**Search and rescue rover**

**Who needs it and why**
- A mountain-rescue service's own workshop builds these for its field teams.
- Crews need eyes in rubble, forest and snow where a person should not go first. The rover drives there by radio, sends a live forward picture and carries small supplies.

**Targets**
- Ten rovers a year.
- Payload: 2 kg on top.
- Mass: 15 kg at most without payload, so that two people can carry it.
- Stands within 1100 x 1100 mm and 400 mm high on level ground, in every position of its running gear.
- At least 0.1 m/s on the flat.
- Climbs a 20° slope and a 50 mm step on dry stone.
- The body passes over stones 120 mm high.
- Turns on the spot.
- One hour of driving on a charge.

**Environment**
- Snow, slush and rain, down to -10 °C. No immersion.

**Must fit**
- The teams' 2 A balancing chargers: three-cell lithium packs, 11.1 V nominal, five-pin M12 A-coded lead. Charging happens with the body closed.

**Safety and service**
- Someone beside the rover can stop all drives by hand, while the radio link stays alive.
- A failed drive is changed without opening the body.
- The battery is changed without dismantling the running gear.

**Who makes it**
- A small robotics workshop with machining, sheet cutting, welding, printing and electronics assembly. It has the usual outside suppliers of castings, mouldings, composites, rubber, profiles, circuit boards, coatings and catalogue parts.

The designer's answer:

I size for the brief's limits: 15 kg plus 2 kg of payload is 17 kg, or 167 N. On six wheels that is 28 N each on average.

**Keeping every wheel on the stones**

A rigid four-wheeled chassis with one wheel on a 50 mm stone rocks on a diagonal and lifts another wheel. Tracks avoid that, but two drives must then do all the work. A 20° slope takes 167 x sin 20° = 57 N, and I allow 16 N for rolling, so 73 N in all. Two sprockets of 65 mm radius would each need 2.4 N m, and one jam would strand the rover. Six driven wheels need 73 / 6 x 0.065 = 0.79 N m each. A 37 mm gear motor rated at 0.9 N m gives that, so I choose six wheels on rockers and bogies.

At 18.5 rpm on 11.1 V, a 130 mm wheel runs at 0.126 m/s. The front axle lies 322 mm ahead of the rocker's pivot and the bogie's pivot 238 mm behind it, so with the payload well forward a front wheel carries 83 x 238 / 560 = 35 N of its side's 83. At the 50 mm step the edge lies 63 mm ahead of the axle, so lifting that wheel needs 35 x 0.063 = 2.2 N m. The drivers' 0.8 A limit allows about 1.9 N m, and at a friction of 0.8 the tyre slips on the edge unless it is pressed against it, so the other wheels must help with some 27 N of push.

Skid steering would save four servos. But sliding four corner wheels sideways at a friction of 0.8 takes 4 x 22 N x 0.38 m = 33 N m, and six motors at rated torque make only 30. So the corners steer. Turning about the middle wheels needs some 49°, and the travel is ±100°.

The steering axes stand 768 mm apart. A turned tyre's corner sweeps 107 mm from its axis, so the worst length is 982 mm and the worst width 914 mm.

**Holding the body level between two rockers**

The body hangs on two rocker pivots and needs something to hold its pitch. A bevel-gear differential needs a stiff housing, and its backlash becomes body wobble. I use a bar across the roof, pivoted in the middle and linked to a 95 mm lever on each rocker. The body weighs about 72 N, with its middle 70 mm behind the pivots. With a 20 N payload at the roof's rear edge, 375 mm behind them, that makes 12.5 N m, or 66 N in each link. Rocker stops at ±20° turn the bar by 8.7°. The bar's bolt head stands at 358 mm.

**Pivots that do not lean on plastic**

One side's wheels carry 83 N about 154 mm outboard of the rocker's outer bearing face, which makes 12.8 N m. Two sealed 608 bearings 42 mm apart then see about 390 N at the worse one, against a static rating near 1.4 kN.

The levers and bogies are printed, and a pivot bolt clamped on PETG would creep loose. So an M8 bolt clamps a steel bush, the inner rings and a steel spacer. At 12 kN on a ring face 12 mm outside and 8.2 mm inside, the joint opens at 12,000 x (12² + 8.2²) / (8 x 12) = 26 N m, twice the load. Hardened dowels in arc slots stop the rockers, and stop the bogies at ±30°.

The legs are 20 x 1.5 mm aluminium tubes in printed sockets. The rocker tube carries two wheels. At its front socket's mouth it sees 56 N x 187 mm = 10.5 N m, or 28 MPa. Welded legs would need a jig for each compound angle. Here the printed sockets hold the angles, and every tube is a straight cut with two cross holes, bedded in epoxy and bolted.

**Steering and wheels**

A hobby servo's own shaft should not carry a wheel. Its horn turns a steel kingpin in two 698 bearings 14 mm apart. At a front wheel, a 28 N side force at the ground, with the wheel's 25 mm offset, puts about 420 N on the lower one. Turning that tyre at a standstill takes about 35 x 0.8 x 0.035 = 1.0 N m. That is over the servo's rated 0.8 but well under its 2.45 at stall, and it lasts less than a second.

For snow I make the tyre 120 mm wide. Sunk by 10 mm, a rolling tyre bears on its front 35 mm: 28 N / (35 x 120 mm) = 6.7 kPa; half the width would double that. The slope alone needs a friction of 0.36, which leaves hard plastic no margin, so the tyres are natural rubber pressed in a mould, with 32 ribs. Each motor lies in a capped sleeve that reaches into its tyre.

**A body that opens under the bar**

At ten a year I want no tooling for the body. Four rails and six cross members of 20 x 20 slotted profile are sawn to length and joined by bought brackets; their slots take most of the body's other screws. A welded frame would need drilling and tapping for each panel. Side panels are printed flat in PETG, so a broken one is replaced alone. Roof, lids and floor are laser-cut from 3 mm ASA.

The left half of the roof is two lids that meet under the bar. The bar clears them by 4 mm and its screw tips by 3 mm, so the front lid slides forward and lifts off after seven screws, and the battery lies below it. One foam gasket seals roof and lids, and the floor has six drains. Side panels and end covers meet in plain butts up to 0.4 mm wide, which would let rain in. They are filled from outside with neutral-cure silicone, and a blade parts it when a panel is replaced. So are the rails' slots and the rocker mounts' edges where they lie bare between two panels and, before the levers go on, the 0.3 mm ring round each rocker's bearing housing. The main switch is a sealed one, since meltwater would run in round a plain rocker.

Sockets, towers and motor holders are printed in PETG, laid so that layers run along the loaded sockets where the shape allows. Bearing seats are reamed. Bushes, spacers and kingpins are turned from C45 and zinc-plated.

**Power and leads**

The chargers fix a three-cell pack. I take 5 Ah. At rated torque the motors draw about 6 x 0.38 = 2.3 A and the electronics 0.6 A, which gives 1.7 hours before steering and cold take their share. With a single stop button, someone on the other side would have to walk round a moving rover, so each side has one. They are wired in series, and either drops relays that cut motors and servos and short the motors, while controller and receiver stay alive. The program describes these circuits but doesn't draw their relays and fuses, which must be laid out on the driver board before release.

Five leads a side leave through a grommet in a 25 mm gap between panels, and hang in slack loops at the pivots. Each corner motor lead has 180 mm of slack, of which full lock takes 147. Every motor and servo has a sealed plug on its tube, so it comes off from outside. A motor must also be unsoldered from its lead, since the plug can't pass the 5 mm hole in the sleeve.

**Assembly**

Nuts go into the profiles first. Tray, cradle and heat plate are screwed to the lower frame before the upper one closes over them. Then come rocker mounts, bearings and panels; silicone round the bearing housings; levers, tubes and bogies; towers, kingpins and servos; motors and wheels; boards and leads; end covers and roof; the links and bar; the lids and floor; and last the silicone in the seams.

**Check against the brief**

The model that follows doesn't yet have the brakes I ask for below, nor the relays and fuses, and these hold up its release.

- Ten a year: met; only the tyres need a mould.
- Payload 2 kg: strength met. The flat bar under the roof's seam ends short of the frame, so I leave it out and take a 100 mm strip beside the seam, over the 348 mm between the cross members: 20 x 348 / 4 / 150 = 11.6 MPa. At the seam's screw holes the bar relieves the sheet. The sheet's sag is to be tested. Loose on the roof, the load would slide on a 20° slope at any friction under 0.36. So each rover comes with an elastic strap, not in the model yet, hooked to an eye bolt in each upper rail, 118 mm ahead of the rocker pivots and clear of the swinging bar, and taken off before the front lid. Carrying the load on a slope is to be tested too. The strap is chosen to pull with 10 N at most at each end, so it presses with 20 N at most, which doubles the stress to 23 MPa, against some 40 that ASA bears; the sag is to be tested with it on.
- Mass: met on estimate, 11.6 kg without the brakes; with every lead and fastener it may reach 13 kg, still under 15, and the brakes must fit into the 2 kg left.
- Envelope: met, 982 x 914 x 358 mm of 1100 x 1100 x 400.
- Speed: met, 0.126 m/s at 11.1 V; the 0.1 asked for needs only 8.8 V.
- Slope of 20°: torque met at 0.79 of 0.9 N m; grip on dry stone met, 0.36 of some 0.8; grip in snow to be tested.
- Step of 50 mm: a front wheel's own torque falls short, 1.9 of 2.2 N m, and needs the other wheels' push, 54 N for both front wheels, where the other four grip with 2 x 48 x 0.8 = 77 N; to be tested, once the bogie wheels' own climb is worked out.
- Stones of 120 mm under the body: met, 143 mm at the floor's screw heads.
- Turning on the spot: met, with 49° of the ±100° travel; at a standstill the front servos briefly exceed their rated torque.
- One hour: 1.7 h calculated without the brakes' draw; to be tested cold, with them.
- Snow, rain and -10 °C: to be tested.
- Hand stop: on the flat met from either side only once the relays are in; missed on a slope, where the rover creeps after the stop.
- Radio and live forward picture: receiver, camera and transmitter are in the model; their range is to be tested.
- Charger: three cells and a capped five-pin M12 A-coded socket outside fit it; the pin order of the teams' leads has to be asked.
- Drive change: met, by the plugs on the tubes.
- Battery change: met, by the front lid's seven screws.

Some weak spots stay open. The motor sleeves beside the wheels clear the ground by only 44 mm, at the lugs for their caps; these must be turned level, with the middle sleeves' lead holes moved out of their way, which gives 49 mm. A stone at a tyre's outer edge, 85 mm from the steering axis, can push with 29 N and make 2.5 N m, which forces the servo aside; the controller then stops the wheels and eases the servo back. The horn needs a sprung coupling, or the servo more torque. On a slope the shorted motors let the rover creep, even after a stop. It needs brakes that hold it when the current is cut; their room, their leads and plugs, and their draw on the battery are to be worked out. The gearboxes' own bushes carry the wheels, with 35 N at the front; unless the motor's maker allows that, the wheels need bearings of their own. The tyres slip on bare ice, and the teams have yet to be asked whether they need studs. The floor's drains stay open, so the body sheds water but is not watertight.

design.py (build123d, millimetres) builds the pieces and their assembly, and ends with product, the parts list, where each made piece names the folder of its shop programs. Its other words: bodies: what moves as one, the first standing still; joins: how the copies of a body hold; joints: a tree, each at 0 in the pose drawn; stops: copies that meet at the end of a range; loops: pins that close a linkage; rolls: how it runs on the floor; cables: drawn only; order: each copy with the way it comes from, and how far; show: about six seconds of the product at work; along: threaded on before the wire is fixed; carries: the load of its use; yearly: how many are made in a year; spec: the ratings, loads, sizes and flows of such a product; drives: what moves each axis; tools: tool points with their payload. Part 1 of 4:

FILE: design.py
"""Six-wheeled rocker-bogie search rover. X is forward, Y left, Z up; the origin lies on the floor under the rocker pivots."""

import math
from collections import defaultdict
from functools import cache

from build123d import *


X, Y, Z = Vector(1, 0, 0), Vector(0, 1, 0), Vector(0, 0, 1)

# ---- Body
REAR, FRONT, BOTTOM, TOP = -375, 235, 149, 319
HALF_WIDTH, SKIN, SEAM = 195, 3, 0.4
PANEL, PANEL_SCREWS = 90, (-18, 18)
BAND = (30, 55)  # the gap between the panels where the leads come out
COVER_BULGE, COVER_WALL, COVER_SCREWS = 35, 2.4, (32, 97, 162)
ROOF_OVERHANG, NECK_HOLE = 10, 31
ROOF_EDGE_SCREWS, ROOF_SEAM_Y = (-345, -260, -161, -73, 51), -10
BATTEN_SCREWS = {"rear": (-343, -271, -180), "front": (-82, 44, 181)}
BATTEN_ENDS = {"rear": (-354, -154), "front": (-94, 214)}
BATTEN_W, BATTEN_T = 40, 5
LID_SCREWS, FLOOR_SCREWS = {"rear": (-330, -200), "front": (-85, 50, 190)}, (-340, -160, 10, 190)
LID_SEAM_X, LID_FINGER = -137, 8  # the lids meet over the middle cross member
GASKET, GASKET_SHUT = 1.5, 1  # closed-cell foam, as cut and as squeezed
DRAINS = [(x, y) for x in (-335, -70, 195) for y in (-130, 130)]  # in the floor

# ---- Frame of 20 x 20 slotted profile, slot 5
PROFILE, SLOT, LIP, SLOT_DEPTH, SLOT_ROOM, CORE_HOLE = 20, 5.2, 1.8, 6.3, 11, 4.3
TOP_CROSS_X, LOW_CROSS_X, UPRIGHT_Y = -143, 70, 125
BRACKET, BRACKET_HOLE = 28, 17
FLANGE = 7  # printed wall under an M5 x 12
MOUNT_X, MOUNT_SCREWS = (-33, LOW_CROSS_X - PROFILE / 2), (-20, 44)  # both mounts butt on one cross member, which lines up their axes
GROMMET_Z, GROMMET_WALL = 252, 1.5
GROMMETS = {"body": (16, 12, 21, 2), "motor": (5, 3, 8, 1.5)}  # hole, bore, flange and its thickness

FRAME_Y = HALF_WIDTH - SKIN
RAIL_Y, INNER_Y = FRAME_Y - PROFILE / 2, FRAME_Y - PROFILE
LOW_Z, HIGH_Z, MID_Z, HEIGHT = BOTTOM + PROFILE / 2, TOP - PROFILE / 2, (BOTTOM + TOP) / 2, TOP - BOTTOM
REAR_CROSS_X, FRONT_CROSS_X, BAND_X = REAR + PROFILE / 2, FRONT - PROFILE / 2, sum(BAND) / 2
ROWS, ROOF_Z = (LOW_Z - MID_Z, HIGH_Z - MID_Z), TOP + GASKET_SHUT
PANEL_X = [REAR + PANEL * (k + 0.5) for k in range(3)] + [BAND[1] + PANEL * (k + 0.5) for k in range(2)]
SHORT_PANEL = (REAR + 3 * PANEL, -BAND[0])  # its ends; the pivot panel lies between it and the band
ROOF_HOLES = [(x, -RAIL_Y) for x in ROOF_EDGE_SCREWS] + [(REAR_CROSS_X, -27), (TOP_CROSS_X, ROOF_SEAM_Y)]
ROOF_FLUSH_HOLES = [(x, -RAIL_Y) for x in (125, 200)] + [(FRONT_CROSS_X, -30), (FRONT_CROSS_X, -110), (REAR_CROSS_X, -110)]  # black and countersunk, like the lids'
LID_HOLES = {"rear": [(x, RAIL_Y) for x in LID_SCREWS["rear"]] + [(REAR_CROSS_X, 30), (TOP_CROSS_X, 110)],
             "front": [(x, RAIL_Y) for x in LID_SCREWS["front"]] + [(FRONT_CROSS_X, 30)]}
SEAM_HOLES = {side: {which: [(x, y) for x in row] for which, row in BATTEN_SCREWS.items()} for side, y in (("roof", ROOF_SEAM_Y), ("lid", -ROOF_SEAM_Y))}
FLOOR_HOLES = [(x, s * RAIL_Y) for x in FLOOR_SCREWS for s in (-1, 1)] + [(x, 0) for x in (REAR_CROSS_X, LOW_CROSS_X, FRONT_CROSS_X)]

# ---- Bearings (bore, outside, width), fits and holes
B608, B698, GE5 = (8, 22, 7), (8, 19, 6), (5, 14, 6)
PRESS, PLAY, GLUE_GAP, LEAD_IN, NOSE, SHOULDERS = 0.08, 0.3, 0.2, 0.5, 1, 3  # a nose bears on a bearing's inner ring alone
CLEAR = {3: 3.4, 4: 4.5, 5: 5.5, 8: 8.2}  # M8 is for pivots, and fits closely
FLATS = {3: 5.5, 4: 7, 5: 8, 8: 13}
NUT_H = {3: 2.4, 4: 3.2, 5: 4.7, 8: 6.8}
PILOT, COUNTERSINK, WASHER_T = {2.2: 1.85, 2.9: 2.45}, 6.8, {3: 0.5, 8: 1.6}
LOCK_NUT_H = {5: 6.2, 8: 9.2}
SPACER = {"pivot": (8.2, 12, 35), "bogie": (8.2, 12, 18), "steering": (8.2, 11, 8)}  # bore, outside, length
BUSH_D, BUSH_SEAT, BUSH_FLANGE, BUSH_FLANGE_T, BUSH_PROUD = 13.9, 14, 20, 2, 0.2  # steel bushes take the pivot bolts' clamp
BOLT_THREAD = 22  # ISO 4014 M8

# ---- Suspension, left side
WHEEL_R, TYRE_W = 65, 120
TUBE, TUBE_WALL, TUBE_HOLE, SOCKET, SOCKET_BORE = 20, 1.5, 4.2, 29, 20.2
CROSS_BOLT, BOLT_SEAT, NUT_SEAT = 17, 13.5, 12.3  # from the socket's floor; head and nut from the tube's axis
ROCKER_Z, ROCKER_Y, ROCKER_SWING = 243, 257, 20
BOGIE_X, BOGIE_SWING, BARREL, BARREL_W = -238, 30, 38, 32
TOWER_LOW, TOWER_TOP, TOWER_SOCKET = 97, 138, 121  # above the axle
AXES = {"front": (322, 350), "rear": (-446, 320)}  # of steering
MID_SLOPE, MID_REACH, MID_INBOARD = 30, 200, 78
SOCKETS = {"hub": (19, 52), "bogie": (15, 45), "tower": (16, 46), "holder": (25, 60)}  # floor and mouth, from the joint's centre
STOP_R, STOP_PIN, STOP_PIN_L, PIN_HOLE, STOP_SLOT = 15, 4, 30, 4.05, 4.5
STOPS = {"rocker": ((45, 135, 225, 315), 6), "bogie": ((60, 180, 300), 4)}  # the pins' angles, and their reach into the slots
HUB_D, HUB_IN, HUB_OUT, HUB_SCREWS = 44, 17, 21, 12
SPIGOT, SPIGOT_L, SPIGOT_FLAT = 30, 22, 13
LEVER, LEVER_T, LEVER_ROOT, LEVER_NECK, LEVER_EYE, EYE_T, EYE_HOLE = 95, 10, 42, 19, 22, 6, 12.5
EYE_LEDGE = 1  # the shoulder that the spherical bearing stops on
LEVER_BUSH, LEVER_BORE, LEVER_THREAD, CROSS_PIN, CROSS_PIN_L, CROSS_PIN_Z = 36, 41, 10, 3, 24, 33  # from the lever's inner face
BLENDS = {"hub": ((16, 20.5), 7, 28.5), "bogie": ((15, 17.8), 6, 22)}  # from a barrel into its sockets: half width and height at the root, start, end

TUBE_HOLE_AT = CROSS_BOLT - PLAY
BOGIE_Y, BOGIE_Z = ROCKER_Y + BARREL_W + NOSE, WHEEL_R + TOWER_SOCKET
HUB, KNUCKLE, BOGIE = Vector(0, ROCKER_Y, ROCKER_Z), Vector(BOGIE_X, ROCKER_Y, BOGIE_Z), Vector(BOGIE_X, BOGIE_Y, BOGIE_Z)
FRONT_TOWER, REAR_TOWER = Vector(*AXES["front"], BOGIE_Z), Vector(*AXES["rear"], BOGIE_Z)
MID_WAY = Vector(1, 0, 0).rotate(Axis.Y, MID_SLOPE)
MID_END = BOGIE + MID_WAY * MID_REACH
MID_DROP = (MID_END.Z - WHEEL_R) / MID_WAY.X  # the middle axle lies so far under its tube
MID_AXLE = Vector(MID_END.X + MID_DROP * MID_WAY.Z, BOGIE_Y + MID_INBOARD, WHEEL_R)
TUBES = {"Front tube": (HUB, "hub", FRONT_TOWER, "tower"), "Rocker tube": (HUB, "hub", KNUCKLE, "bogie"),
         "Rear tube": (BOGIE, "bogie", REAR_TOWER, "tower"), "Middle tube": (BOGIE, "bogie", MID_END, "holder")}

# ---- Differential
BAR_X, BAR_REACH, BAR_Z, BAR_H, BAR_END_H = -116, 215, 327, 24, 22
BAR_W, BAR_JOINT_W, BAR_END_W, BAR_JOINT = 52, 42, 26, 98
TONGUE, BAR_SCREWS = (22, 32, 26, 12), (110, 8)  # length, width at root and tip, height
BLOCK_D, BLOCK_NECK, BLOCK_SCREWS = 32, 30, 26
LINK_L, LINK_H, LINK_W, LINK_NUT = 34, 25, 22, 29
LINK_PAD, LINK_PAD_H = 8, 0.5  # in the fork, so that the link can tilt beside the lever's eye
ROD_END_L, ROD_END_BALL, ROD_END_BALL_D = 36, 12, 15.88  # M8, ISO 12240-4 series K

LINK_Z, LEVER_Y = ROCKER_Z + LEVER, BAR_REACH - LEVER_T / 2
PIVOT_SPAN = SPACER["pivot"][2] + 2 * B608[2]
MOUNT_OUT = LEVER_Y - NOSE
MOUNT_IN = MOUNT_OUT - PIVOT_SPAN
BLOCK_TOP, BAR_SWING = BAR_Z - NOSE, 8.7  # as far as the rockers' stops let it
LID_ENDS = {"rear": (REAR, LID_SEAM_X - SEAM / 2), "front": (LID_SEAM_X + SEAM / 2, FRONT + ROOF_OVERHANG)}
BUSHES = {"lever": LEVER_BUSH, "bogie": BARREL_W + BUSH_PROUD, "bar": BAR_H + BUSH_PROUD}  # lengths
BAYS = [(x, (s * BATTEN_W / 2, s * INNER_Y)) for s in (-1, 1)
        for x in ((REAR + PROFILE, TOP_CROSS_X - PROFILE / 2), (TOP_CROSS_X + PROFILE / 2, FRONT - PROFILE))]  # the openings under roof and lids
GASKET_HOLES = {CLEAR[5]: ROOF_HOLES + sum(SEAM_HOLES["roof"].values(), []), CLEAR[3]: sum([*LID_HOLES.values(), *SEAM_HOLES["lid"].values()], ROOF_FLUSH_HOLES), BLOCK_NECK: [(BAR_X, 0)]}

# ---- Steering: standard servo, 40 x 20, ears on 49.5 x 10, spline of 25 teeth
SERVO_L, SERVO_W, SERVO_AXIS, SERVO_EARS, EAR_T, SERVO_PITCH = 40.4, 20, 10.1, 54.5, 2.5, (49.5, 10)
SERVO_UP, SERVO_DOWN, SERVO_COLLAR, SPLINE, SPLINE_TEETH, SPLINE_TOP = 10, 26.7, 1.6, 5.9, 25, 15.4
SERVO_CORNER, SERVO_RING, RING_GROOVE = 1.5, 1.5, (1.2, 1.8)  # the O-ring's cord; its groove, from the case and from the tower's top
WELL, TOWER_DRAIN, DRAIN_HEADING, DRAIN_FALL = 26, 5, -62, 30  # round horn and kingpin; the drain's bore and its angles from ahead and from level
HORN, HORN_T, HORN_FLOOR, HORN_SCREWS = 20, 2.5, 1.2, 7.5
KINGPIN, KINGPIN_HEAD, KINGPIN_SHOULDER, KINGPIN_PILOT, KINGPIN_CHAMFER = 7.98, 20, 2, 3.1, 0.8
KINGPIN_KEY, KEY_DEPTH, KEY_DRILL, KEY_DRILL_DEPTH, KINGPIN_MARK = 4, 5, 4.1, 6, 9  # socket for an ISO 2936 key; the head's flat, from the axis
KINGPIN_TIP, KINGPIN_THREAD, KINGPIN_FLAT, FLAT_DEPTH = 72, 87.5, (89, 94), 0.5  # above the axle
STEER_HUB, STEER_HUB_L, STEER_HUB_SCREWS, NUT_ROOM = 32, 10, 13, 16
TOWER_R, TOWER_TAIL_R, TOWER_TAIL = 20, 16, 25
ARM_DISC, ARM_BOSS, ARM_T, ARM_BOSS_H, ARM_W = 45, 38, 15, 8, 25
ARM_IN, ARM_OUT, ARM_FOOT, ARM_SCREWS = 65, 84, 38, (44, 54)
TENON = (15, 11, 22)
HOLDER_LIP = (1.5, 3)  # the corner holder's lip under the arm: its thickness at the edge and at the root
HOLDER_GUSSET = (24, 16)  # from the corner holder's neck onto its sleeve, behind the tyre: length and height
STEER_SWING, WHEEL_OFF = 100, 25  # a corner wheel's middle lies so far outboard of its steering axis
STEERED = {"front right": -93, "rear right": -40, "rear left": -38, "front left": -45}  # from straight ahead

SERVO_MID = SERVO_AXIS - SERVO_L / 2
SERVO_HOLES = [(SERVO_MID + a * SERVO_PITCH[0] / 2, b * SERVO_PITCH[1] / 2) for a in (-1, 1) for b in (-1, 1)]
STEER_HEAD = TOWER_LOW + SPACER["steering"][2] + 2 * B698[2]
HORN_Z = TOWER_TOP + EAR_T - SPLINE_TOP - HORN_FLOOR
ARM_TOP = TOWER_LOW - NOSE
ARM_UNDER, STEER_SET_Z = ARM_TOP - ARM_T - ARM_BOSS_H, sum(KINGPIN_FLAT) / 2
ARM_MID, TENON_Y = -(ARM_IN + ARM_OUT) / 2, -(ARM_IN + ARM_OUT - 2) / 2

# ---- Wheel drive: 37 mm gear motor, M3 on a 31 circle, 6 mm D shaft 7 off its middle
MOTOR_D, MOTOR_GEARS, MOTOR_CAN, MOTOR_CAN_L, MOTOR_TAGS = 37, 26.5, 34.5, 30.8, 11
MOTOR_OFF, MOTOR_RING, MOTOR_BOSS, SHAFT, SHAFT_L, SHAFT_FLAT = 7, 31, 12, 6, 21, 5.5
MOTOR_FACE, HOLDER_WALL, MOTOR_SCREWS = -14, 3.5, (30, 150, 210, 330)
MOTOR_TAG_END = MOTOR_FACE - MOTOR_GEARS - MOTOR_CAN_L - 6
COUPLER_D, COUPLER_L, COUPLER_BORE, COUPLER_PILOT, PILOT_H, SET_SCREW_Z = 25, 12, 6.02, 10, 2, 6
# ---- Holders and wheels, from the wheel's middle
HOLDER_D, CORNER_BACK, MID_BACK, CAP_T, CAP_LUGS, LUG = 44, -102, -93, 5, 23.5, 8
INLET_Y, INLET_R, INLET_ANGLE, LEAD_TIE_R = -83, 20.5, 80, 15.4  # the lead's grommet in each sleeve's side, so far from plumb, and the tie behind it
DRAIN_Y, DRAIN = -74, 3  # under each motor
TYRE_BORE, TYRE_CROWN, TYRE_EDGE, RIBS, RIB_T, RIB_BOW, RIB_EDGE = 60, 62.5, 62, 32, 2, 10, 64
RIM_W, RIM_T, KEY_W, KEY_H, KEYS = 60, 2.4, 4, 0.9, 3
WHEEL_HUB, HUB_BACK, HUB_FACE, WHEEL_SCREWS, SPOKES, SPOKE_D = 40, 5, 14, 12, 6, 8
SPOKE_PATH = ((16, 9), (35, 23), (58.5, 24.5))
SPUN = {"front right": 2, "rear right": -2}

# ---- Electrics
TRAY, TRAY_Y, TRAY_SCREWS, CRADLE_Y = (175, 150), -33, 62, 78
PACK, STRAP_W = (138, 46, 25), 20
BOARD, BOARD_T, BOARD_CORNER, BOARD_X, BOARD_SCREWS = (110, 160), 1.6, 3, 133, (100, 140)
MEGA, MEGA_CORNER, MEGA_POST, MEGA_SOCKET, PITCH = (101.6, 53.34), (-52, -26.67), 5, 8.5, 2.54
MEGA_HOLES = ((13.97, 2.54), (15.24, 50.8), (90.17, 50.8), (96.52, 2.54))  # Arduino Mega 2560
MEGA_HEADERS = {"high": (18.8, 50.8, 10), "low": (45.72, 50.8, 8), "serial": (68.58, 50.8, 8), "power": (27.94, 2.54, 8), "analog": (50.8, 2.54, 8),
                "upper analog": (73.66, 2.54, 8)}  # first pin, pins
MEGA_ICSP = ((64.9, 27.94, 0), (18.3, 46.2, 90))  # its two bare 2 x 3 headers, as tall as its sockets
MODULES = {"Converter": (25, 56, 12), "Receiver": (26, 42, 15), "Video transmitter": (22, 30, 8)}
MODULE_X, MODULE_Y = 204, {"Converter": -45, "Receiver": 11}  # y on the tray
HEAT_PLATE, HEAT_PLATE_X, HEAT_PLATE_SCREWS, TRANSMITTER_Y = (50, 74), 148, 30, -145  # on the lower right rail
DRIVER, DRIVER_Y, DRIVER_ROWS, DRIVER_PINS = (15.2, 17.8), 47, 12.7, 7
PLUGS = {"XH2": (7.4, 5.8, 10), "XH3": (9.9, 5.8, 10), "XH4": (12.4, 5.8, 10), "XH5": (14.9, 5.8, 10), "XT30": (10.2, 5.2, 16), "XT60": (15.6, 8.1, 24)}  # mated pairs
POWER_PINS = {"XT30": (5, 1.8, 3), "XT60": (7.2, 4.5, 4.2)}  # pitch, hole, length of the solder tails
MOTOR_PLUG_X, SERVO_PLUG_X, EDGE_PLUG_Y = {"rear": -38, "middle": -20, "front": -2}, {"rear": 18, "front": 34}, 73
POWER_PLUGS = {"battery": ("XT60", 34.5, 0), "switch": ("XT60", 21.5, 0), "converter in": ("XT30", 18, -42), "converter out": ("XT30", 46, -42),
               "stop": ("XH2", 48, 34), "right stop": ("XH2", 48, -58), "video": ("XH2", 48, -20), "receiver": ("XH3", 48, 20), "balance": ("XH4", 48, 47), "charge": ("XH5", 34, 45)}  # the XT60s' tails hang between the Mega's headers
STOP_BUTTON_Y, STOP_HOLE, SWITCH_Y, SWITCH_HOLE, SWITCH_WALL = 36, 22.3, -40, 23, 2
CHARGE_Y, CHARGE_HOLE, CHARGE_FLANGE, CHARGE_TAIL, CHARGE_PINS = -2, 16.2, 4, 19, 3.9  # M12 panel socket, A-coded
CAMERA_Y, CAMERA_X, CAMERA, CAMERA_SCREWS, LENS, LENS_HOLDER, LENS_RING = 40, 16, 32, 28, 14, 6, 1.5
RING_LEAD, RING_LEAD_ANGLE = 1.2, 20  # the lead-in of the lens ring's seat, to ISO 3601-2
MOTOR_LEAD, SERVO_LEAD, POWER_LEAD, SUPPLY_LEAD, SIGNAL_LEAD, CORE = 3, 2, 3.4, 2.2, 1.5, 1

# ---- Looms: three lanes side by side, inboard and under each tube
TIE_W, TIE_T, LOOM_ANGLE, LANE = 2.5, 1, 50, 3.2
LOOM_RING, TIED_RING, LOOM_TIE_Y = 3.7, 2.6, FRAME_Y - 8  # the leads' circle in the body's grommet, and in the tie behind it
LOOM = {"front motor": 342, "rear motor": 270, "middle motor": 198, "front servo": 54, "rear servo": 126}  # where each lead lies round the body's grommet
INLINE_D, INLINE_L, INLINE_ANGLES = 8, 34, (-28, 6)  # the plugs of motor and servo on their tube
TIES = {  # from the near joint, or back from the far one
    "Front tube": {29: "Socket", 46: "Socket", 175: "Tube", -92: "Plug", -51: "Mouth", -27.5: "Socket"}, "Rocker tube": {29: "Socket", 46: "Socket", -25: "Socket"},
    "Rear tube": {25: "Socket", -92: "Plug", -51: "Mouth", -27.5: "Socket"}, "Middle tube": {25: "Socket", -105: "Middle", -52: "Socket"}}
SERVO_TIE_Z, ARM_TIE_Z = 151, 49
SERVO_ROUTES = {  # points and headings, from the axle under a left tower
    "front": (((-23, 2, 107), (-0.5, 1, 0.3)), ((-17, 15, 119), (0.7, 0.4, 1)), ((-9, 21, 136), (1, 0.2, 0.9)), ((-1, 16, 143), (0.2, -1, 0.5))),
    "rear": (((22, -1, 105), (0.8, 1, 0)), ((17, 15, 119), (-0.4, 0.3, 1)), ((7, 22, 137), (-1, -0.1, 1)), ((0, 14, 144), (0, -1, 0.9)))}
SLACK_ROUTES = {  # 180 of free lead at each corner, of which the far end of its steering takes 147
    "front right": (((5, -47, 78), (1, -0.4, -0.3)), ((50, -47, 78), (1, 0.6, 0.1))), "front left": (((-15, -71, 86), (-0.9, -1, -0.2)), ((-73, -56, 82), (-0.3, 1, -0.8))),
    "rear right": (((11, -72, 92), (0.9, -1, -0.1)), ((67, -59, 80), (0.4, 0.9, -1))), "rear left": (((20, -42, 100), (-0.2, -1, -0.1)), ((-10, -104, 91), (-1, -0.1, -0.4)))}
ARM_ROUTE = (((14.2, -78.5, 52), -Z), ((14.2, -78.5, 42), -Z), ((28, -82, 21), (0.7, 0.1, -0.7)), ((35.5, -67.5, 5), (-0.3, 0.9, -0.4)))  # down an arm's flank, and over the sleeve's shoulder
MIDDLE_ROUTE = (((-39.5, -87.5, 3), (0.4, 0.1, -0.9)), ((-30.5, -85, -9), (0.9, 0.2, -0.4)))  # under the socket, behind the sleeve

TRAY_X, TRAY_Z = (LOW_CROSS_X + FRONT_CROSS_X) / 2, BOTTOM + PROFILE
TRAY_ROWS = (LOW_CROSS_X - TRAY_X, FRONT_CROSS_X - TRAY_X)
MEGA_Z = SKIN + MEGA_POST
BOARD_Z = MEGA_Z + BOARD_T + MEGA_SOCKET + PITCH

UP, DOWN = (Align.CENTER, Align.CENTER, Align.MIN), (Align.CENTER, Align.CENTER, Align.MAX)
CUT = Mode.SUBTRACT


# ================================================================ Features

def facing(origin, normal, x=None):
    """A place whose z points along normal."""
    return Plane(origin=origin, x_dir=x, z_dir=normal).location


def tube_line(start, end, side=1):
    """A plane at a joint's centre: z runs along the tube, x is level and points outboard."""
    way = (Vector(end) - Vector(start)).normalized()
    level = way.cross(Z).normalized()
    return Plane(origin=start, x_dir=level if level.Y * side > 0 else -level, z_dir=way)


def boss(place, d, low, high, mode=Mode.ADD):
    with Locations(place * Pos(0, 0, low)):
        Cylinder(d / 2, high - low, align=UP, mode=mode)


def block(xs, ys, zs, mode=Mode.ADD):
    with Locations((sum(xs) / 2, sum(ys) / 2, sum(zs) / 2)):
        Box(abs(xs[1] - xs[0]), abs(ys[1] - ys[0]), abs(zs[1] - zs[0]), mode=mode)


def seat(place, d, depth):
    """A flat-bottomed bore under place, with a lead-in."""
    with Locations(place):
        Cylinder(d / 2, depth, align=DOWN, mode=CUT)
        Cone(d / 2, d / 2 + LEAD_IN, LEAD_IN, align=DOWN, mode=CUT)


def hexagon(place, flats, height, mode=Mode.ADD):
    with BuildSketch(place, mode=Mode.PRIVATE) as outline:
        RegularPolygon(flats / 2, 6, major_radius=False)
    extrude(outline.sketch, amount=height, mode=mode)


def nut_pocket(place, thread, depth):
    """Room for a nut that stands on place."""
    hexagon(place, FLATS[thread] + PLAY, depth, CUT)


def nut_slot(place, thread, height, reach):
    """A nut's pocket that is open toward place's x."""
    nut_pocket(place, thread, height + PLAY)
    with Locations(place):
        Box(reach, FLATS[thread] + PLAY, height + PLAY, align=(Align.MIN, Align.CENTER, Align.MIN), mode=CUT)


def bearing_pair(place, bearing, spacer):
    """Two press seats with shoulders, the first under place. The bore between them keeps the spacer on the axis."""
    (_, outside, width), (_, round_, length) = bearing, SPACER[spacer]
    span, relief, guide = length + 2 * width, (outside - SHOULDERS) / 2, round_ / 2 + PLAY
    boss(place, 2 * guide, -span, 0, CUT)
    for end in (place, place * Pos(0, 0, -span) * Rot(180, 0, 0)):
        seat(end, outside - PRESS, width)
        boss(end, 2 * relief, -width - 1, 0, CUT)
        with Locations(end * Pos(0, 0, -width - 1)):
            Cone(guide, relief, relief - guide, align=DOWN, mode=CUT)


def bush_seat(place, depth):
    """Room for a steel bush and its flange, under place."""
    seat(place, BUSH_FLANGE + PLAY, BUSH_FLANGE_T)
    seat(place * Pos(0, 0, -BUSH_FLANGE_T), BUSH_SEAT, depth - BUSH_FLANGE_T)


def stop_pins(face, kind):
    """The mouths of the stop pins' holes round a pivot, and their depth."""
    angles, reach = STOPS[kind]
    return [face * Rot(0, 0, angle) * Pos(STOP_R, 0) for angle in angles], STOP_PIN_L - NOSE - reach


def stop_holes(face, kind):
    mouths, depth = stop_pins(face, kind)
    for mouth in mouths:
        seat(mouth, PIN_HOLE, depth)


def stop_slots(face, kind, swing):
    """The arcs in which the stop pins swing."""
    angles, reach = STOPS[kind]
    half = swing - math.degrees((STOP_SLOT - STOP_PIN) / 2 / STOP_R)
    with BuildSketch(face, mode=Mode.PRIVATE) as arcs:
        for angle in angles:
            with BuildLine(mode=Mode.PRIVATE) as path:
                CenterArc((0, 0), STOP_R, angle - half, 2 * half)
            SlotArc(path.edge(), STOP_SLOT)
    extrude(arcs.sketch, amount=reach + 0.5, dir=-Plane(face).z_dir, mode=CUT)


def socket(line, kind):
    """The outside of a tube socket."""
    mouth = SOCKETS[kind][1]
    boss(line.location, SOCKET, 0, mouth - 1)
    with Locations(line.offset(mouth - 1)):
        Cone(SOCKET / 2, SOCKET / 2 - 1, 1, align=UP)


def blend(line, kind):
    """The swelling by which a socket grows out of its barrel."""
    root, start, end = BLENDS[kind]
    with BuildSketch(line.offset(start), mode=Mode.PRIVATE) as wide:
        Ellipse(*root)
    with BuildSketch(line.offset(end), mode=Mode.PRIVATE) as narrow:
        Circle(SOCKET / 2 - 0.5)
    loft([wide.sketch, narrow.sketch])


def bolt_place(line, kind, toward, reach):
    """On a socket's cross bolt, reach from the tube's axis; toward is 1 at its head and -1 at its nut."""
    return facing(line.from_local_coords((toward * reach, 0, SOCKETS[kind][0] + CROSS_BOLT)), line.x_dir * toward, line.z_dir)


def socket_bore(line, kind):
    """The tube's seat, and the cross bolt with its spot face and nut pocket."""
    floor, mouth = SOCKETS[kind]
    seat(line.offset(mouth).location, SOCKET_BORE, mouth - floor)
    boss(bolt_place(line, kind, 1, 0), CLEAR[4], -SOCKET / 2, SOCKET / 2, CUT)
    boss(bolt_place(line, kind, 1, BOLT_SEAT), 8.5, 0, 3, CUT)
    nut_pocket(bolt_place(line, kind, -1, NUT_SEAT), 4, 4)


def dish(line, kind):
    """Room for spare glue in a socket's floor"""
    with Locations(line.offset(SOCKETS[kind][0])):
        Cone(SOCKET_BORE / 2 - 3, SOCKET_BORE / 2, 0.8, align=DOWN, mode=CUT)


def other_hand(part, about=Plane.XZ):
    with BuildPart() as mirrored:
        mirror(part, about=about)
    return mirrored.part


# ================================================================ Frame

def profile_outline():
    """The corners of the slotted section."""
    edge, floor = PROFILE / 2, PROFILE / 2 - SLOT_DEPTH
    half = [(edge - 1, edge), (SLOT / 2, edge), (SLOT / 2, edge - LIP), (SLOT_ROOM / 2, edge - LIP), (SLOT_ROOM / 2, SLOT_ROOM / 2 + 1.05), (floor - 1.05, floor)]
    face = half + [(-u, v) for u, v in reversed(half)]
    return [(u * c - v * s, u * s + v * c) for c, s in ((1, 0), (0, 1), (-1, 0), (0, -1)) for u, v in face]


def slotted_profile(length):
    with BuildPart() as profile:
        with BuildSketch(Plane.YZ):
            Polygon(*profile_outline(), align=None)
            Circle(CORE_HOLE / 2, mode=CUT)
        extrude(amount=length / 2, both=True)
    return profile.part


@cache
def make_rail():
    return slotted_profile(FRONT - REAR)


@cache
def make_cross_member():
    return slotted_profile(2 * INNER_Y)


@cache
def make_upright():
    gap = HEIGHT / 2 - PROFILE
    with BuildPart() as upright:
        with BuildSketch():
            RectangleRounded(24, HEIGHT, 3)
            with Locations(*[(0, y) for y in ROWS]):
                Circle(CLEAR[5] / 2, mode=CUT)
        extrude(amount=FLANGE)
        block((-12, 12), (-gap, gap), (-12, 0))  # the post between the cross members
        block((-8, 8), (6 - gap, gap - 6), (-12, 3), CUT)
    return upright.part


@cache
def make_rocker_mount_left():
    """Stands between the rails."""
    gap = HEIGHT / 2 - PROFILE
    pivot = facing((0, MOUNT_OUT, ROCKER_Z - MID_Z), Y, X)
    grommet = facing((BAND_X, FRAME_Y, GROMMET_Z - MID_Z), Y)
    with BuildPart() as mount:
        block(MOUNT_X, (MOUNT_IN, INNER_Y), (-HEIGHT / 2, HEIGHT / 2))
        fillet(mount.edges().filter_by(Axis.Y), 5)
        block((BAND[0] - 2, MOUNT_X[1]), (INNER_Y, FRAME_Y), (-gap, gap))
        block((-5, 5), (INNER_Y, FRAME_Y), (-gap, gap))  # rib from rail to rail
        for x in ((MOUNT_X[0] + 7, -9), (9, BAND[0] - 6)):
            for z in ((8 - gap, -18), (34, gap - 6)):
                block(x, (MOUNT_IN, INNER_Y), z, CUT)
        boss(pivot, BARREL, -PIVOT_SPAN, 0)
        bearing_pair(pivot, B608, "pivot")
        stop_holes(pivot, "rocker")
        boss(grommet, GROMMETS["body"][0], -GROMMET_WALL, 0, CUT)
        boss(grommet, GROMMETS["body"][2] + 1, MOUNT_IN - FRAME_Y, -GROMMET_WALL, CUT)
        with Locations(*[facing((x, MOUNT_IN, z), -Y) for x in MOUNT_SCREWS for z in ROWS]):
            CounterBoreHole(CLEAR[5] / 2, 5.5, INNER_Y - MOUNT_IN - FLANGE)
    return mount.part


@cache
def make_rocker_mount_right():
    return other_hand(make_rocker_mount_left())


@cache
def make_pivot_block():
    """Hangs on the front of the middle cross member and carries the bar's bearings"""
    face = TOP_CROSS_X + PROFILE / 2 - BAR_X
    top, under, wide = TOP - BLOCK_TOP, TOP - PROFILE - BLOCK_TOP, BLOCK_SCREWS + 9
    with BuildPart() as pivot:
        boss(Location(), BLOCK_D, -PIVOT_SPAN, top)
        boss(Location(), BLOCK_NECK, top, 0)
        block((face, face + FLANGE), (-wide, wide), (under, top))
        block((face - PROFILE, face + FLANGE), (-wide, wide), (under - FLANGE, under))
        block((face, 0), (-BLOCK_D / 2 + 2, BLOCK_D / 2 - 2), (under - FLANGE, top))
        block((face, BATTEN_ENDS["front"][0] - BAR_X - 1), (-BATTEN_W / 2, BATTEN_W / 2), (top - BATTEN_T, top))  # the roof's gasket lies on it
        bearing_pair(Location(), B608, "pivot")
        for y in (-BLOCK_SCREWS, BLOCK_SCREWS):
            boss(facing((face, y, HIGH_Z - BLOCK_TOP), X), CLEAR[5], 0, FLANGE, CUT)
            boss(Pos(TOP_CROSS_X - BAR_X, y, under), CLEAR[5], -FLANGE, 0, CUT)
    return pivot.part


# ================================================================ Skin

def panel(width):
    """A side panel on its inner face: x along the body, y up."""
    with BuildPart() as plate:
        Box(width - SEAM, HEIGHT, SKIN, align=UP)
        chamfer(plate.edges().group_by(Axis.Z)[-1], SEAM)
        with Locations(*[(x, y, SKIN) for x in PANEL_SCREWS for y in ROWS]):
            Hole(CLEAR[5] / 2)
    return plate.part


@cache
def make_side_panel():
    return panel(PANEL)


@cache
def make_short_panel():
    return panel(SHORT_PANEL[1] - SHORT_PANEL[0])


@cache
def make_switch_panel():
    with BuildPart() as plate:
        add(make_side_panel())
        boss(Pos(0, STOP_BUTTON_Y), STOP_HOLE, 0, SKIN, CUT)
        boss(Pos(0, CHARGE_Y), CHARGE_HOLE, 0, SKIN, CUT)
        boss(Pos(0, SWITCH_Y), SWITCH_HOLE, 0, SKIN, CUT)
        boss(Pos(0, SWITCH_Y), SWITCH_HOLE + 7, 0, SKIN - SWITCH_WALL, CUT)  # thinned for the switch's wings
        with GridLocations(44, 0, 2, 1):
            Box(4, HEIGHT - 2 * PROFILE - 2, 12, align=DOWN)  # ribs, for a fist on the stop button
    return plate.part


@cache
def make_stop_panel():
    """The right side's. Its ribs end above the heat plate's screws"""
    with BuildPart() as plate:
        add(make_side_panel())
        boss(Pos(0, STOP_BUTTON_Y), STOP_HOLE, 0, SKIN, CUT)
        for x in (-22, 22):
            block((x - 2, x + 2), (-56, HEIGHT / 2 - PROFILE - 1), (-12, 0))
    return plate.part


@cache
def make_pivot_panel():
    pivot, collar = Pos(0, ROCKER_Z - MID_Z), MOUNT_OUT - FRAME_Y - 1
    with BuildPart() as plate:
        add(panel(2 * BAND[0]))
        boss(pivot, BARREL + 5, SKIN, collar)  # keeps snow off the bearing housing
        boss(pivot, BARREL + 2 * PLAY, 0, collar, CUT)
    return plate.part


@cache
def make_end_cover():
    """Half of a round end: x outward from the frame, y from the middle seam to the closed side."""
    edge, room = HEIGHT / 2, HEIGHT / 2 - PROFILE
    radius = (edge**2 + (COVER_BULGE - COVER_WALL) ** 2) / (2 * (COVER_BULGE - COVER_WALL))
    with BuildPart() as cover:
        for outer, high, length, mode in ((radius, edge, HALF_WIDTH, Mode.ADD), (radius - COVER_WALL, room, HALF_WIDTH - COVER_WALL, CUT)):
            with BuildSketch(Plane.XZ.offset(-SEAM / 2)):
                Rectangle(COVER_BULGE + 1, 2 * high, align=(Align.MIN, Align.CENTER))
                with Locations((COVER_BULGE - radius, 0)):
                    Circle(outer, mode=Mode.INTERSECT)
            extrude(amount=SEAM / 2 - length, mode=mode)
        for place in [facing((0, y, z), X) for y in COVER_SCREWS for z in ROWS]:
            boss(place, CLEAR[5], 0, SKIN, CUT)
            boss(place, 10.5, SKIN, PROFILE, CUT)
    return cover.part


def camera_screws():
    return [facing((CAMERA_X, CAMERA_Y + a * CAMERA_SCREWS / 2, b * CAMERA_SCREWS / 2), -X) for a in (-1, 1) for b in (-1, 1)]


@cache
def make_camera_cover():
    with BuildPart() as cover:
        add(make_end_cover())
        for place in camera_screws():
            boss(place, 6, CAMERA_X - COVER_BULGE + COVER_WALL, 0)
            boss(place, PILOT[2.2], -7, 0, CUT)
        lens = facing((CAMERA_X + LENS_HOLDER + PLAY, CAMERA_Y, 0), X)
        boss(lens, LENS + 7, 0, COVER_BULGE - CAMERA_X - LENS_HOLDER - COVER_WALL + 0.5)
        boss(lens, LENS + 2 * PLAY, 0, COVER_BULGE, CUT)
        bore = LENS + 1.6 * LENS_RING  # squeezes the O-ring by a fifth
        boss(lens, bore, 0, RING_LEAD + LENS_RING + PLAY, CUT)
        with Locations(lens):
            Cone(bore / 2 + RING_LEAD * math.tan(math.radians(RING_LEAD_ANGLE)), bore / 2, RING_LEAD, align=UP, mode=CUT)
    return cover.part


@cache
def make_roof():
    with BuildPart() as roof:
        block((REAR, FRONT + ROOF_OVERHANG), (-HALF_WIDTH, -SEAM / 2), (0, SKIN))
        boss(Pos(BAR_X, 0), NECK_HOLE, 0, SKIN, CUT)
        with Locations(*GASKET_HOLES[CLEAR[5]]):
            Hole(CLEAR[5] / 2)
        with Locations(*[(x, y, SKIN) for x, y in ROOF_FLUSH_HOLES]):
            CounterSinkHole(CLEAR[3] / 2, COUNTERSINK / 2, counter_sink_angle=90)
    return roof.part


@cache
def make_roof_gasket():
    """One piece, under every edge and seam of roof and lids"""
    with BuildPart() as gasket:
        block((REAR, FRONT), (-HALF_WIDTH, HALF_WIDTH), (0, GASKET))
        for xs, ys in BAYS:
            block(xs, ys, (0, GASKET), CUT)
        for d, holes in GASKET_HOLES.items():
            with Locations(*holes):
                Hole(d / 2)
    return gasket.part


def lid(which):
    """The roof's left half is parted under the bar, so that each lid slides out while the bar stays on"""
    with BuildPart() as sheet:
        block(LID_ENDS[which], (SEAM / 2, HALF_WIDTH), (0, SKIN))
        if which == "rear":  # a finger of the rear lid reaches to the bar's neck
            block((REAR, BAR_X - LID_FINGER), (SEAM / 2, NECK_HOLE / 2 - SEAM), (0, SKIN))
        else:
            block((REAR, BAR_X), (0, NECK_HOLE / 2), (0, SKIN), CUT)
        boss(Pos(BAR_X, 0), NECK_HOLE, 0, SKIN, CUT)
        with Locations(*[(x, y, SKIN) for x, y in LID_HOLES[which] + SEAM_HOLES["lid"][which]]):
            CounterSinkHole(CLEAR[3] / 2, COUNTERSINK / 2, counter_sink_angle=90)
    return sheet.part


@cache
def make_lid():
    return lid("front")


@cache
def make_rear_lid():
    return lid("rear")


@cache
def make_floor():
    with BuildPart() as floor:
        block((REAR, FRONT), (-HALF_WIDTH, HALF_WIDTH), (0, SKIN))
        with Locations(*FLOOR_HOLES, *DRAINS):
            Hole(CLEAR[5] / 2)
    return floor.part


def batten(which):
    """A flat bar under the roof's seam; roof and lid squeeze the gasket onto it"""
    with BuildPart() as bar:
        block(BATTEN_ENDS[which], (-BATTEN_W / 2, BATTEN_W / 2), (-BATTEN_T / 2, BATTEN_T / 2))
        with Locations(*SEAM_HOLES["roof"][which]):
            Hole(5 / 2)  # M5
        with Locations(*SEAM_HOLES["lid"][which]):
            Hole(3 / 2)  # M3
    return bar.part


@cache
def make_rear_batten():
    return batten("rear")


@cache
def make_front_batten():
    return batten("front")


# ================================================================ Rockers and bogies

def tube_length(name):
    start, first, end, last = TUBES[name]
    return (end - start).length - SOCKETS[first][0] - SOCKETS[last][0] - 2 * PLAY  # the bolts place it, clear of the sockets' floors


def tube(name):
    length = tube_length(name)
    with BuildPart() as pipe:
        with BuildSketch():
            Circle(TUBE / 2)
            Circle(TUBE / 2 - TUBE_WALL, mode=CUT)
        extrude(amount=length)
        with Locations(*[facing((0, 0, z), X) for z in (TUBE_HOLE_AT, length - TUBE_HOLE_AT)]):
            Hole(TUBE_HOLE / 2)
    return pipe.part


@cache
def make_front_tube():
    return tube("Front tube")


@cache
def make_rocker_tube():
    return tube("Rocker tube")


@cache
def make_rear_tube():
    return tube("Rear tube")


@cache
def make_middle_tube():
    return tube("Middle tube")


@cache
def make_rocker_lever():
    """Stub shaft and upright lever in one: z outboard from the lever's inner face, y up."""
    shoulder = ROCKER_Y - HUB_IN - LEVER_Y
    end, neck, eye, half = shoulder + SPIGOT_L, LEVER - 19, (LEVER_T - EYE_T) / 2, LEVER_NECK / 2
    with BuildPart() as lever:
        with BuildSketch():
            Circle(LEVER_ROOT / 2)
            Polygon((-15.5, 0), (15.5, 0), (half, neck), (-half, neck), align=None)
        extrude(amount=LEVER_T)
        block((-half, half), (neck, LEVER), (eye, eye + EYE_T))
        boss(Pos(0, LEVER), LEVER_EYE, eye, eye + EYE_T)
        with BuildSketch(Plane.XZ):
            Polygon((0, LEVER_T), (LEVER_ROOT / 2 - 1, LEVER_T), (SPIGOT / 2 + 3, shoulder), (SPIGOT / 2, shoulder), (SPIGOT / 2, end - 1), (SPIGOT / 2 - 1, end), (0, end), align=None)
        revolve(axis=Axis.Z)
        block((-SPIGOT / 2, SPIGOT / 2), (SPIGOT_FLAT, SPIGOT / 2), (shoulder, end), CUT)  # clocks the hub
        bush_seat(Rot(180, 0, 0), LEVER_BORE)
        boss(facing(Z * CROSS_PIN_Z, X), CROSS_PIN, -SPIGOT / 2, SPIGOT / 2, CUT)
        with Locations((0, 0, end)), GridLocations(HUB_SCREWS, HUB_SCREWS, 2, 2):
            Hole(5 / 2, 9.5)  # M4 inserts
        stop_slots(Rot(180, 0, 0), "rocker", ROCKER_SWING)
        seat(Pos(0, LEVER, eye + EYE_T), GE5[1] - PRESS, EYE_T - EYE_LEDGE)
        boss(Pos(0, LEVER), EYE_HOLE, 0, LEVER_T, CUT)
    return lever.part


@cache
def make_rocker_hub_left():
    lines = [tube_line((0, 0, 0), end - HUB) for end in (FRONT_TOWER, KNUCKLE)]
    axis = facing((0, 0, 0), Y, -X)
    with BuildPart() as hub:
        boss(axis, HUB_D, -HUB_IN, HUB_OUT)
        fillet(hub.edges().group_by(Axis.Y)[-1], 5)
        for line in lines:
            socket(line, "hub")
            blend(line, "hub")
        for line in lines:
            socket_bore(line, "hub")
            dish(line, "hub")
        with BuildSketch(Plane(axis).offset(-HUB_IN)):
            Circle((SPIGOT + PLAY) / 2)
            with Locations((0, SPIGOT_FLAT + PLAY / 2)):
                Rectangle(SPIGOT, 5, align=(Align.CENTER, Align.MIN), mode=CUT)
        extrude(amount=SPIGOT_L, mode=CUT)
        with Locations(axis * Pos(0, 0, HUB_OUT)), GridLocations(HUB_SCREWS, HUB_SCREWS, 2, 2):
            CounterBoreHole(CLEAR[4] / 2, 3.8, 4)
    return hub.part


@cache
def make_rocker_hub_right():
    return other_hand(make_rocker_hub_left())


@cache
def make_knuckle():
    """The rocker's rear end: z along its tube, x outboard. It serves either side."""
    face = facing((BARREL_W / 2, 0, 0), X, Z)
    with BuildPart() as knuckle:
        boss(face, BARREL, -BARREL_W, 0)
        chamfer(knuckle.edges().filter_by(GeomType.CIRCLE), LEAD_IN)
        socket(Plane.XY, "bogie")
        socket_bore(Plane.XY, "bogie")
        bearing_pair(face, B608, "bogie")
        stop_holes(face, "bogie")
    return knuckle.part


@cache
def make_bogie_left():
    lines = [tube_line((0, 0, 0), end - BOGIE) for end in (REAR_TOWER, MID_END)]
    face = facing((0, BARREL_W / 2, 0), Y)
    with BuildPart() as bogie:
        boss(face, BARREL, -BARREL_W, 0)
        chamfer(bogie.edges().filter_by(GeomType.CIRCLE), LEAD_IN)
        for line in lines:
            socket(line, "bogie")
            blend(line, "bogie")
        for line in lines:
            socket_bore(line, "bogie")
            dish(line, "bogie")
        bush_seat(facing(-Y * BARREL_W / 2, -Y), BARREL_W)
        stop_slots(facing(-Y * BARREL_W / 2, -Y, HUB - KNUCKLE), "bogie", BOGIE_SWING)
    return bogie.part


@cache
def make_bogie_right():
    return other_hand(make_bogie_left())


def spacer(which):
    """Sits between two inner rings, so that the pivot's nut doesn't load the balls"""
    bore, outside, length = SPACER[which]
    with BuildPart() as sleeve:
        Cylinder(outside / 2, length, align=UP)
        Hole(bore / 2)
    return sleeve.part


@cache
def make_pivot_spacer():
    return spacer("pivot")


@cache
def make_bogie_spacer():
    return spacer("bogie")


@cache
def make_steering_spacer():
    return spacer("steering")


def bush(which):
    """Glued into a printed piece, so that its pivot bolt clamps steel on steel. The flange's back is z = 0"""
    with BuildPart() as sleeve:
        Cylinder(BUSH_D / 2, BUSHES[which], align=UP)
        chamfer(sleeve.edges().group_by(Axis.Z)[-1], LEAD_IN)
        Cylinder(BUSH_FLANGE / 2, BUSH_FLANGE_T, align=UP)
        Cylinder(SPACER["pivot"][1] / 2, NOSE, align=DOWN)
        if which == "lever":
            Hole(8 / 2)  # M8
            boss(Location(), CLEAR[8], -NOSE, LEVER_THREAD, CUT)
            boss(facing(Z * CROSS_PIN_Z, X), CROSS_PIN, -BUSH_D, BUSH_D, CUT)
        else:
            Hole(CLEAR[8] / 2)
    return sleeve.part


@cache
def make_lever_bush():
    return bush("lever")


@cache
def make_bogie_bush():
    return bush("bogie")


@cache
def make_bar_bush():
    return bush("bar")


# ================================================================ Differential

def bar_screws(z):
    return [(BAR_SCREWS[0], s * BAR_SCREWS[1], z) for s in (-1, 1)]


def tongue(play, mode):
    long, root, tip, high = TONGUE
    with BuildSketch(Plane.XY.offset(BAR_END_H / 2), mode=Mode.PRIVATE) as plan:
        Polygon((BAR_JOINT, 0), (BAR_JOINT + long + play, 0), (BAR_JOINT + long + play, (tip + play) / 2), (BAR_JOINT, (root + play) / 2), align=None)
        mirror(about=Plane.XZ)
    extrude(plan.sketch, amount=(high + play) / 2, both=True, mode=mode)


@cache
def make_bar_middle():
    """x runs along the bar, from its pivot."""
    with BuildPart() as bar:
        with BuildSketch():
            Polygon((0, 0), (BAR_JOINT, 0), (BAR_JOINT, BAR_JOINT_W / 2), (15, BAR_W / 2), (0, BAR_W / 2), align=None)
            mirror(about=Plane.XZ)
        extrude(amount=BAR_H)
        chamfer(bar.edges().group_by(Axis.Z)[-1].filter_by(lambda e: e.center().X > 1), 1)
        tongue(0, Mode.ADD)
        chamfer(bar.edges().group_by(Axis.X)[-1], 1)
        with Locations(*bar_screws(0)):
            Hole(CLEAR[4] / 2)
        mirror(about=Plane.YZ)
        bush_seat(Rot(180, 0, 0), BAR_H)
    return bar.part


@cache
def make_bar_end():
    middle, root = BAR_END_H / 2, BAR_JOINT_W / 2 - 1
    with BuildPart() as arm:
        with BuildSketch():
            Polygon((BAR_JOINT, root), (BAR_JOINT, -root), (BAR_REACH, -BAR_END_W / 2), (BAR_REACH, BAR_END_W / 2), align=None)
            with Locations((BAR_REACH, 0)):
                Circle(BAR_END_W / 2)
        extrude(amount=BAR_END_H)
        tongue(PLAY, CUT)
        with Locations((BAR_REACH, 0, middle)):
            Box(BAR_END_W + 4, BAR_W, ROD_END_BALL + PLAY + 2, mode=CUT)  # the fork for the rod end
            Cylinder(6, BAR_END_H)  # pads that bear on its ball alone
            Cylinder(6, ROD_END_BALL + PLAY, mode=CUT)
            Hole(CLEAR[8] / 2)
        with Locations(*bar_screws(BAR_END_H)):
            CounterBoreHole(CLEAR[4] / 2, 3.8, 3)
        for point in bar_screws(NUT_H[4]):
            nut_pocket(facing(point, -Z, X), 4, NUT_H[4])
    return arm.part


@cache
def make_link():
    """The fork on the lever's eye; the threaded rod enters from -x."""
    cheek = (GE5[2] + PLAY) / 2 + LINK_PAD_H
    with BuildPart() as link:
        with BuildSketch(Plane.XZ):
            Circle(LINK_H / 2)
            Rectangle(LINK_L, LINK_H, align=(Align.MAX, Align.CENTER))
        extrude(amount=LINK_W / 2, both=True)
        chamfer(link.faces().filter_by(Axis.Y).edges(), 1)
        block((-17, LINK_H), (-cheek, cheek), (-LINK_H, LINK_H), CUT)
        with Locations(*[facing(Y * s * cheek, -Y * s) for s in (-1, 1)]):
            Cone(LINK_PAD / 2 + LINK_PAD_H, LINK_PAD / 2, LINK_PAD_H, align=UP)  # pads that bear on the ball alone
        boss(facing((0, 0, 0), Y), 5.2, -LINK_W / 2, LINK_W / 2, CUT)
        seat(facing((-LINK_L, 0, 0), -X), CLEAR[8], 15)
        nut_slot(facing((-LINK_NUT, 0, 0), X, -Z), 8, NUT_H[8], LINK_H)
    return link.part


# ================================================================ Steering

def servo_place(side=1):
    """The servo stands upside down on its tower, its short end outboard."""
    return facing((0, 0, TOWER_TOP + EAR_T), -Z, Y * side)


def servo_outline(gap):
    """Round the servo's case, in its axes."""
    with BuildSketch(mode=Mode.PRIVATE) as outline, Locations((SERVO_MID, 0)):
        RectangleRounded(SERVO_L + 2 * gap, SERVO_W + 2 * gap, SERVO_CORNER + gap)
    return outline.sketch

def tower(toward):
    """A left steering housing over its axle, with the socket pointing along toward. The servo in its O-ring shuts it above, and the well under it drains."""
    pocket, mouth = SERVO_UP + SERVO_COLLAR + 1, SERVO_W / 2 + PLAY
    floor, heading = TOWER_TOP + EAR_T - pocket, Rot(0, 0, DRAIN_HEADING)
    line = tube_line(Z * TOWER_SOCKET, Z * TOWER_SOCKET + toward)
    lean = math.asin((TOWER_R - TOWER_TAIL_R) / TOWER_TAIL)
    flank = [(r * math.cos(lean), y - r * math.sin(lean)) for r, y in ((TOWER_R, 0), (TOWER_TAIL_R, -TOWER_TAIL))]
    with BuildPart() as housing:
        with BuildSketch(Plane.XY.offset(TOWER_LOW)):
            with BuildLine():
                (a, b), (c, d) = flank
                ThreePointArc((a, b), (0, TOWER_R), (-a, b))
                Line((-a, b), (-c, d))
                ThreePointArc((-c, d), (0, -TOWER_TAIL - TOWER_TAIL_R), (c, d))
                Line((c, d), (a, b))
            make_face()
        extrude(amount=TOWER_TOP - TOWER_LOW)
        chamfer(housing.faces().filter_by(Axis.Z).edges(), LEAD_IN)
        socket(line, "tower")
        socket_bore(line, "tower")
        extrude(servo_place() * servo_outline(PLAY), amount=pocket, mode=CUT)
        extrude(servo_place() * servo_outline(RING_GROOVE[0]), amount=EAR_T + RING_GROOVE[1], mode=CUT)
        boss(Location(), WELL, STEER_HEAD, floor, CUT)
        with Locations(Z * floor):
            Cone(WELL / 2, mouth - 1, WELL / 2 - mouth + 1, align=UP, mode=CUT)
        boss(heading * Pos(WELL / 2 - 0.5, 0, STEER_HEAD + 1) * Rot(0, 90 + DRAIN_FALL, 0), TOWER_DRAIN, -1, 2 * TOWER_R, CUT)  # its sill lies under the bearing's seal
        bearing_pair(facing(Z * TOWER_LOW, -Z), B698, "steering")
        for x, y in SERVO_HOLES:
            boss(servo_place() * Pos(x, y, EAR_T), 4, 0, 7, CUT)  # M3 inserts
    return housing.part


@cache
def make_front_tower_left():
    return tower(HUB - FRONT_TOWER)


@cache
def make_front_tower_right():
    return other_hand(make_front_tower_left())


@cache
def make_rear_tower_left():
    return tower(BOGIE - REAR_TOWER)


@cache
def make_rear_tower_right():
    return other_hand(make_rear_tower_left())


@cache
def make_kingpin():
    """The steering shaft, over its axle. The servo's horn is screwed to its head, and a key in its tip holds it against the nut; its flats face x"""
    with BuildPart() as pin:
        boss(Location(), KINGPIN, KINGPIN_TIP, STEER_HEAD)
        chamfer(pin.edges().group_by(Axis.Z)[0], KINGPIN_CHAMFER)  # M8 from the tip
        boss(Location(), SPACER["steering"][1], STEER_HEAD, HORN_Z)
        boss(Location(), KINGPIN_HEAD, STEER_HEAD + KINGPIN_SHOULDER, HORN_Z)
        boss(Location(), KINGPIN_PILOT, HORN_Z, HORN_Z + 1)  # centres the horn
        block((KINGPIN / 2 - FLAT_DEPTH, KINGPIN), (-KINGPIN, KINGPIN), KINGPIN_FLAT, CUT)
        block((KINGPIN_MARK, KINGPIN_HEAD), (-KINGPIN, KINGPIN), (STEER_HEAD, HORN_Z), CUT)  # shows where the set screw's flat lies, once the hub hides it
        with Locations(Z * HORN_Z), PolarLocations(HORN_SCREWS, 3, 90):
            Hole(2.5 / 2)  # M2.5
        hexagon(Pos(0, 0, KINGPIN_TIP), KINGPIN_KEY, KEY_DEPTH, CUT)
        boss(Pos(0, 0, KINGPIN_TIP), KEY_DRILL, 0, KEY_DRILL_DEPTH, CUT)
        with Locations(Z * (KINGPIN_TIP + KEY_DRILL_DEPTH)):
            Cone(KEY_DRILL / 2, 0, 0.3 * KEY_DRILL, align=UP, mode=CUT)  # the drill's point
    return pin.part


def hub_screws():
    return PolarLocations(STEER_HUB_SCREWS, 4, 45)


@cache
def make_steering_hub():
    """Clamped on the kingpin by its nut, clocked by a set screw on its flat, and screwed into the arm"""
    with BuildPart() as hub:
        Cylinder(STEER_HUB / 2, STEER_HUB_L, align=DOWN)
        chamfer(hub.edges().filter_by(GeomType.CIRCLE), LEAD_IN)
        Cylinder(SPACER["steering"][1] / 2, NOSE, align=UP)
        Hole(B698[0] / 2)
        with hub_screws():
            Hole(3 / 2)  # M3
        boss(facing(Z * (STEER_SET_Z - ARM_TOP), X), 4, 0, STEER_HUB / 2, CUT)  # M4
    return hub.part


@cache
def make_steering_arm():
    """Over the axle: y outboard, z up. It ends in a closed pocket for the motor holder's tenon."""
    under, knee = ARM_TOP - ARM_T, ARM_OUT - 46
    with BuildPart() as arm:
        with BuildSketch(Plane.YZ):
            with BuildLine():
                Line((0, ARM_TOP), (knee - ARM_OUT, ARM_TOP))
                RadiusArc((knee - ARM_OUT, ARM_TOP), (-ARM_OUT, ARM_TOP - knee), -knee)
                Polyline((-ARM_OUT, ARM_TOP - knee), (2 - ARM_OUT, ARM_FOOT), (-ARM_IN, ARM_FOOT), (-ARM_IN, under - 16))
                RadiusArc((-ARM_IN, under - 16), (16 - ARM_IN, under), 16)
                Polyline((16 - ARM_IN, under), (0, under), (0, ARM_TOP))
            make_face()
        extrude(amount=ARM_W / 2, both=True)
        chamfer(arm.faces().filter_by(Axis.X).edges().filter_by(lambda e: e.center().Y < -1 and e.center().Z > ARM_FOOT + 1), 1.5)
        boss(Location(), ARM_DISC, under, ARM_TOP)
        boss(Location(), ARM_BOSS, ARM_UNDER, under)
        seat(Pos(0, 0, ARM_TOP), STEER_HUB + GLUE_GAP, STEER_HUB_L)
        boss(Location(), NUT_ROOM, ARM_UNDER, ARM_TOP, CUT)
        with Locations(facing(Z * ARM_UNDER, -Z, X)), hub_screws():
            CounterSinkHole(CLEAR[3] / 2, COUNTERSINK / 2, ARM_TOP - ARM_UNDER, 90)
        with Locations((0, TENON_Y, ARM_FOOT)):
            Box(TENON[0] + GLUE_GAP, TENON[1] + GLUE_GAP, TENON[2] + LEAD_IN, align=UP, mode=CUT)
        for z in ARM_SCREWS:
            boss(facing((0, TENON_Y, z), X), CLEAR[3], -ARM_W / 2, ARM_W / 2, CUT)
            nut_pocket(facing((ARM_W / 2 - 2.8, TENON_Y, z), X, Y), 3, 3)
    return arm.part


# ================================================================ Wheel drives

AXLE = Rot(-90, 0, 0)  # from a holder's axes to those of its motor and wheel, whose z points outboard


def motor_screws():
    return [AXLE * Pos(0, -MOTOR_OFF, MOTOR_FACE + HOLDER_WALL) * Rot(0, 0, a) * Pos(MOTOR_RING / 2, 0) for a in MOTOR_SCREWS]


def cap_place(back):
    return facing((0, back, MOTOR_OFF), -Y, Z)


def round_motor(y, angle):
    """On a motor's axis, with z turned by angle from the holder's underside toward its -x."""
    return facing((0, y, MOTOR_OFF), (-Z).rotate(Axis.Y, angle), Y)


CORNER_INLET, MIDDLE_INLET = round_motor(INLET_Y, -INLET_ANGLE), round_motor(INLET_Y, INLET_ANGLE - MID_SLOPE)


def motor_sleeve(back):
    """The tube round a motor, with the lugs for its cap."""
    boss(cap_place(back), HOLDER_D, back - MOTOR_FACE - HOLDER_WALL, 0)
    for x in (-CAP_LUGS, CAP_LUGS):
        boss(cap_place(back) * Pos(x, 0), LUG, -12, 0)


def motor_room(back, inlet, slope=0):
    """It is shut above: the lead rises into its side through a sunk grommet, and what water gets in runs out."""
    hole, _, flange, _ = GROMMETS["motor"]
    seat(cap_place(back), MOTOR_D + 0.4, MOTOR_FACE - back)
    boss(AXLE, MOTOR_BOSS + PLAY, MOTOR_FACE, MOTOR_FACE + HOLDER_WALL, CUT)
    with Locations(*motor_screws()):
        CounterSinkHole(CLEAR[3] / 2, COUNTERSINK / 2, HOLDER_WALL, 90)
    for x in (-CAP_LUGS, CAP_LUGS):
        boss(cap_place(back) * Pos(x, 0), PILOT[2.9], -9, 0, CUT)
    boss(inlet, hole, 0, INLET_R, CUT)
    for low, high in ((0, INLET_R - GROMMET_WALL), (INLET_R, HOLDER_D / 2 + 1)):
        boss(inlet, flange + 1, low, high, CUT)
    boss(round_motor(DRAIN_Y, -slope), DRAIN, 0, HOLDER_D / 2 + 1, CUT)
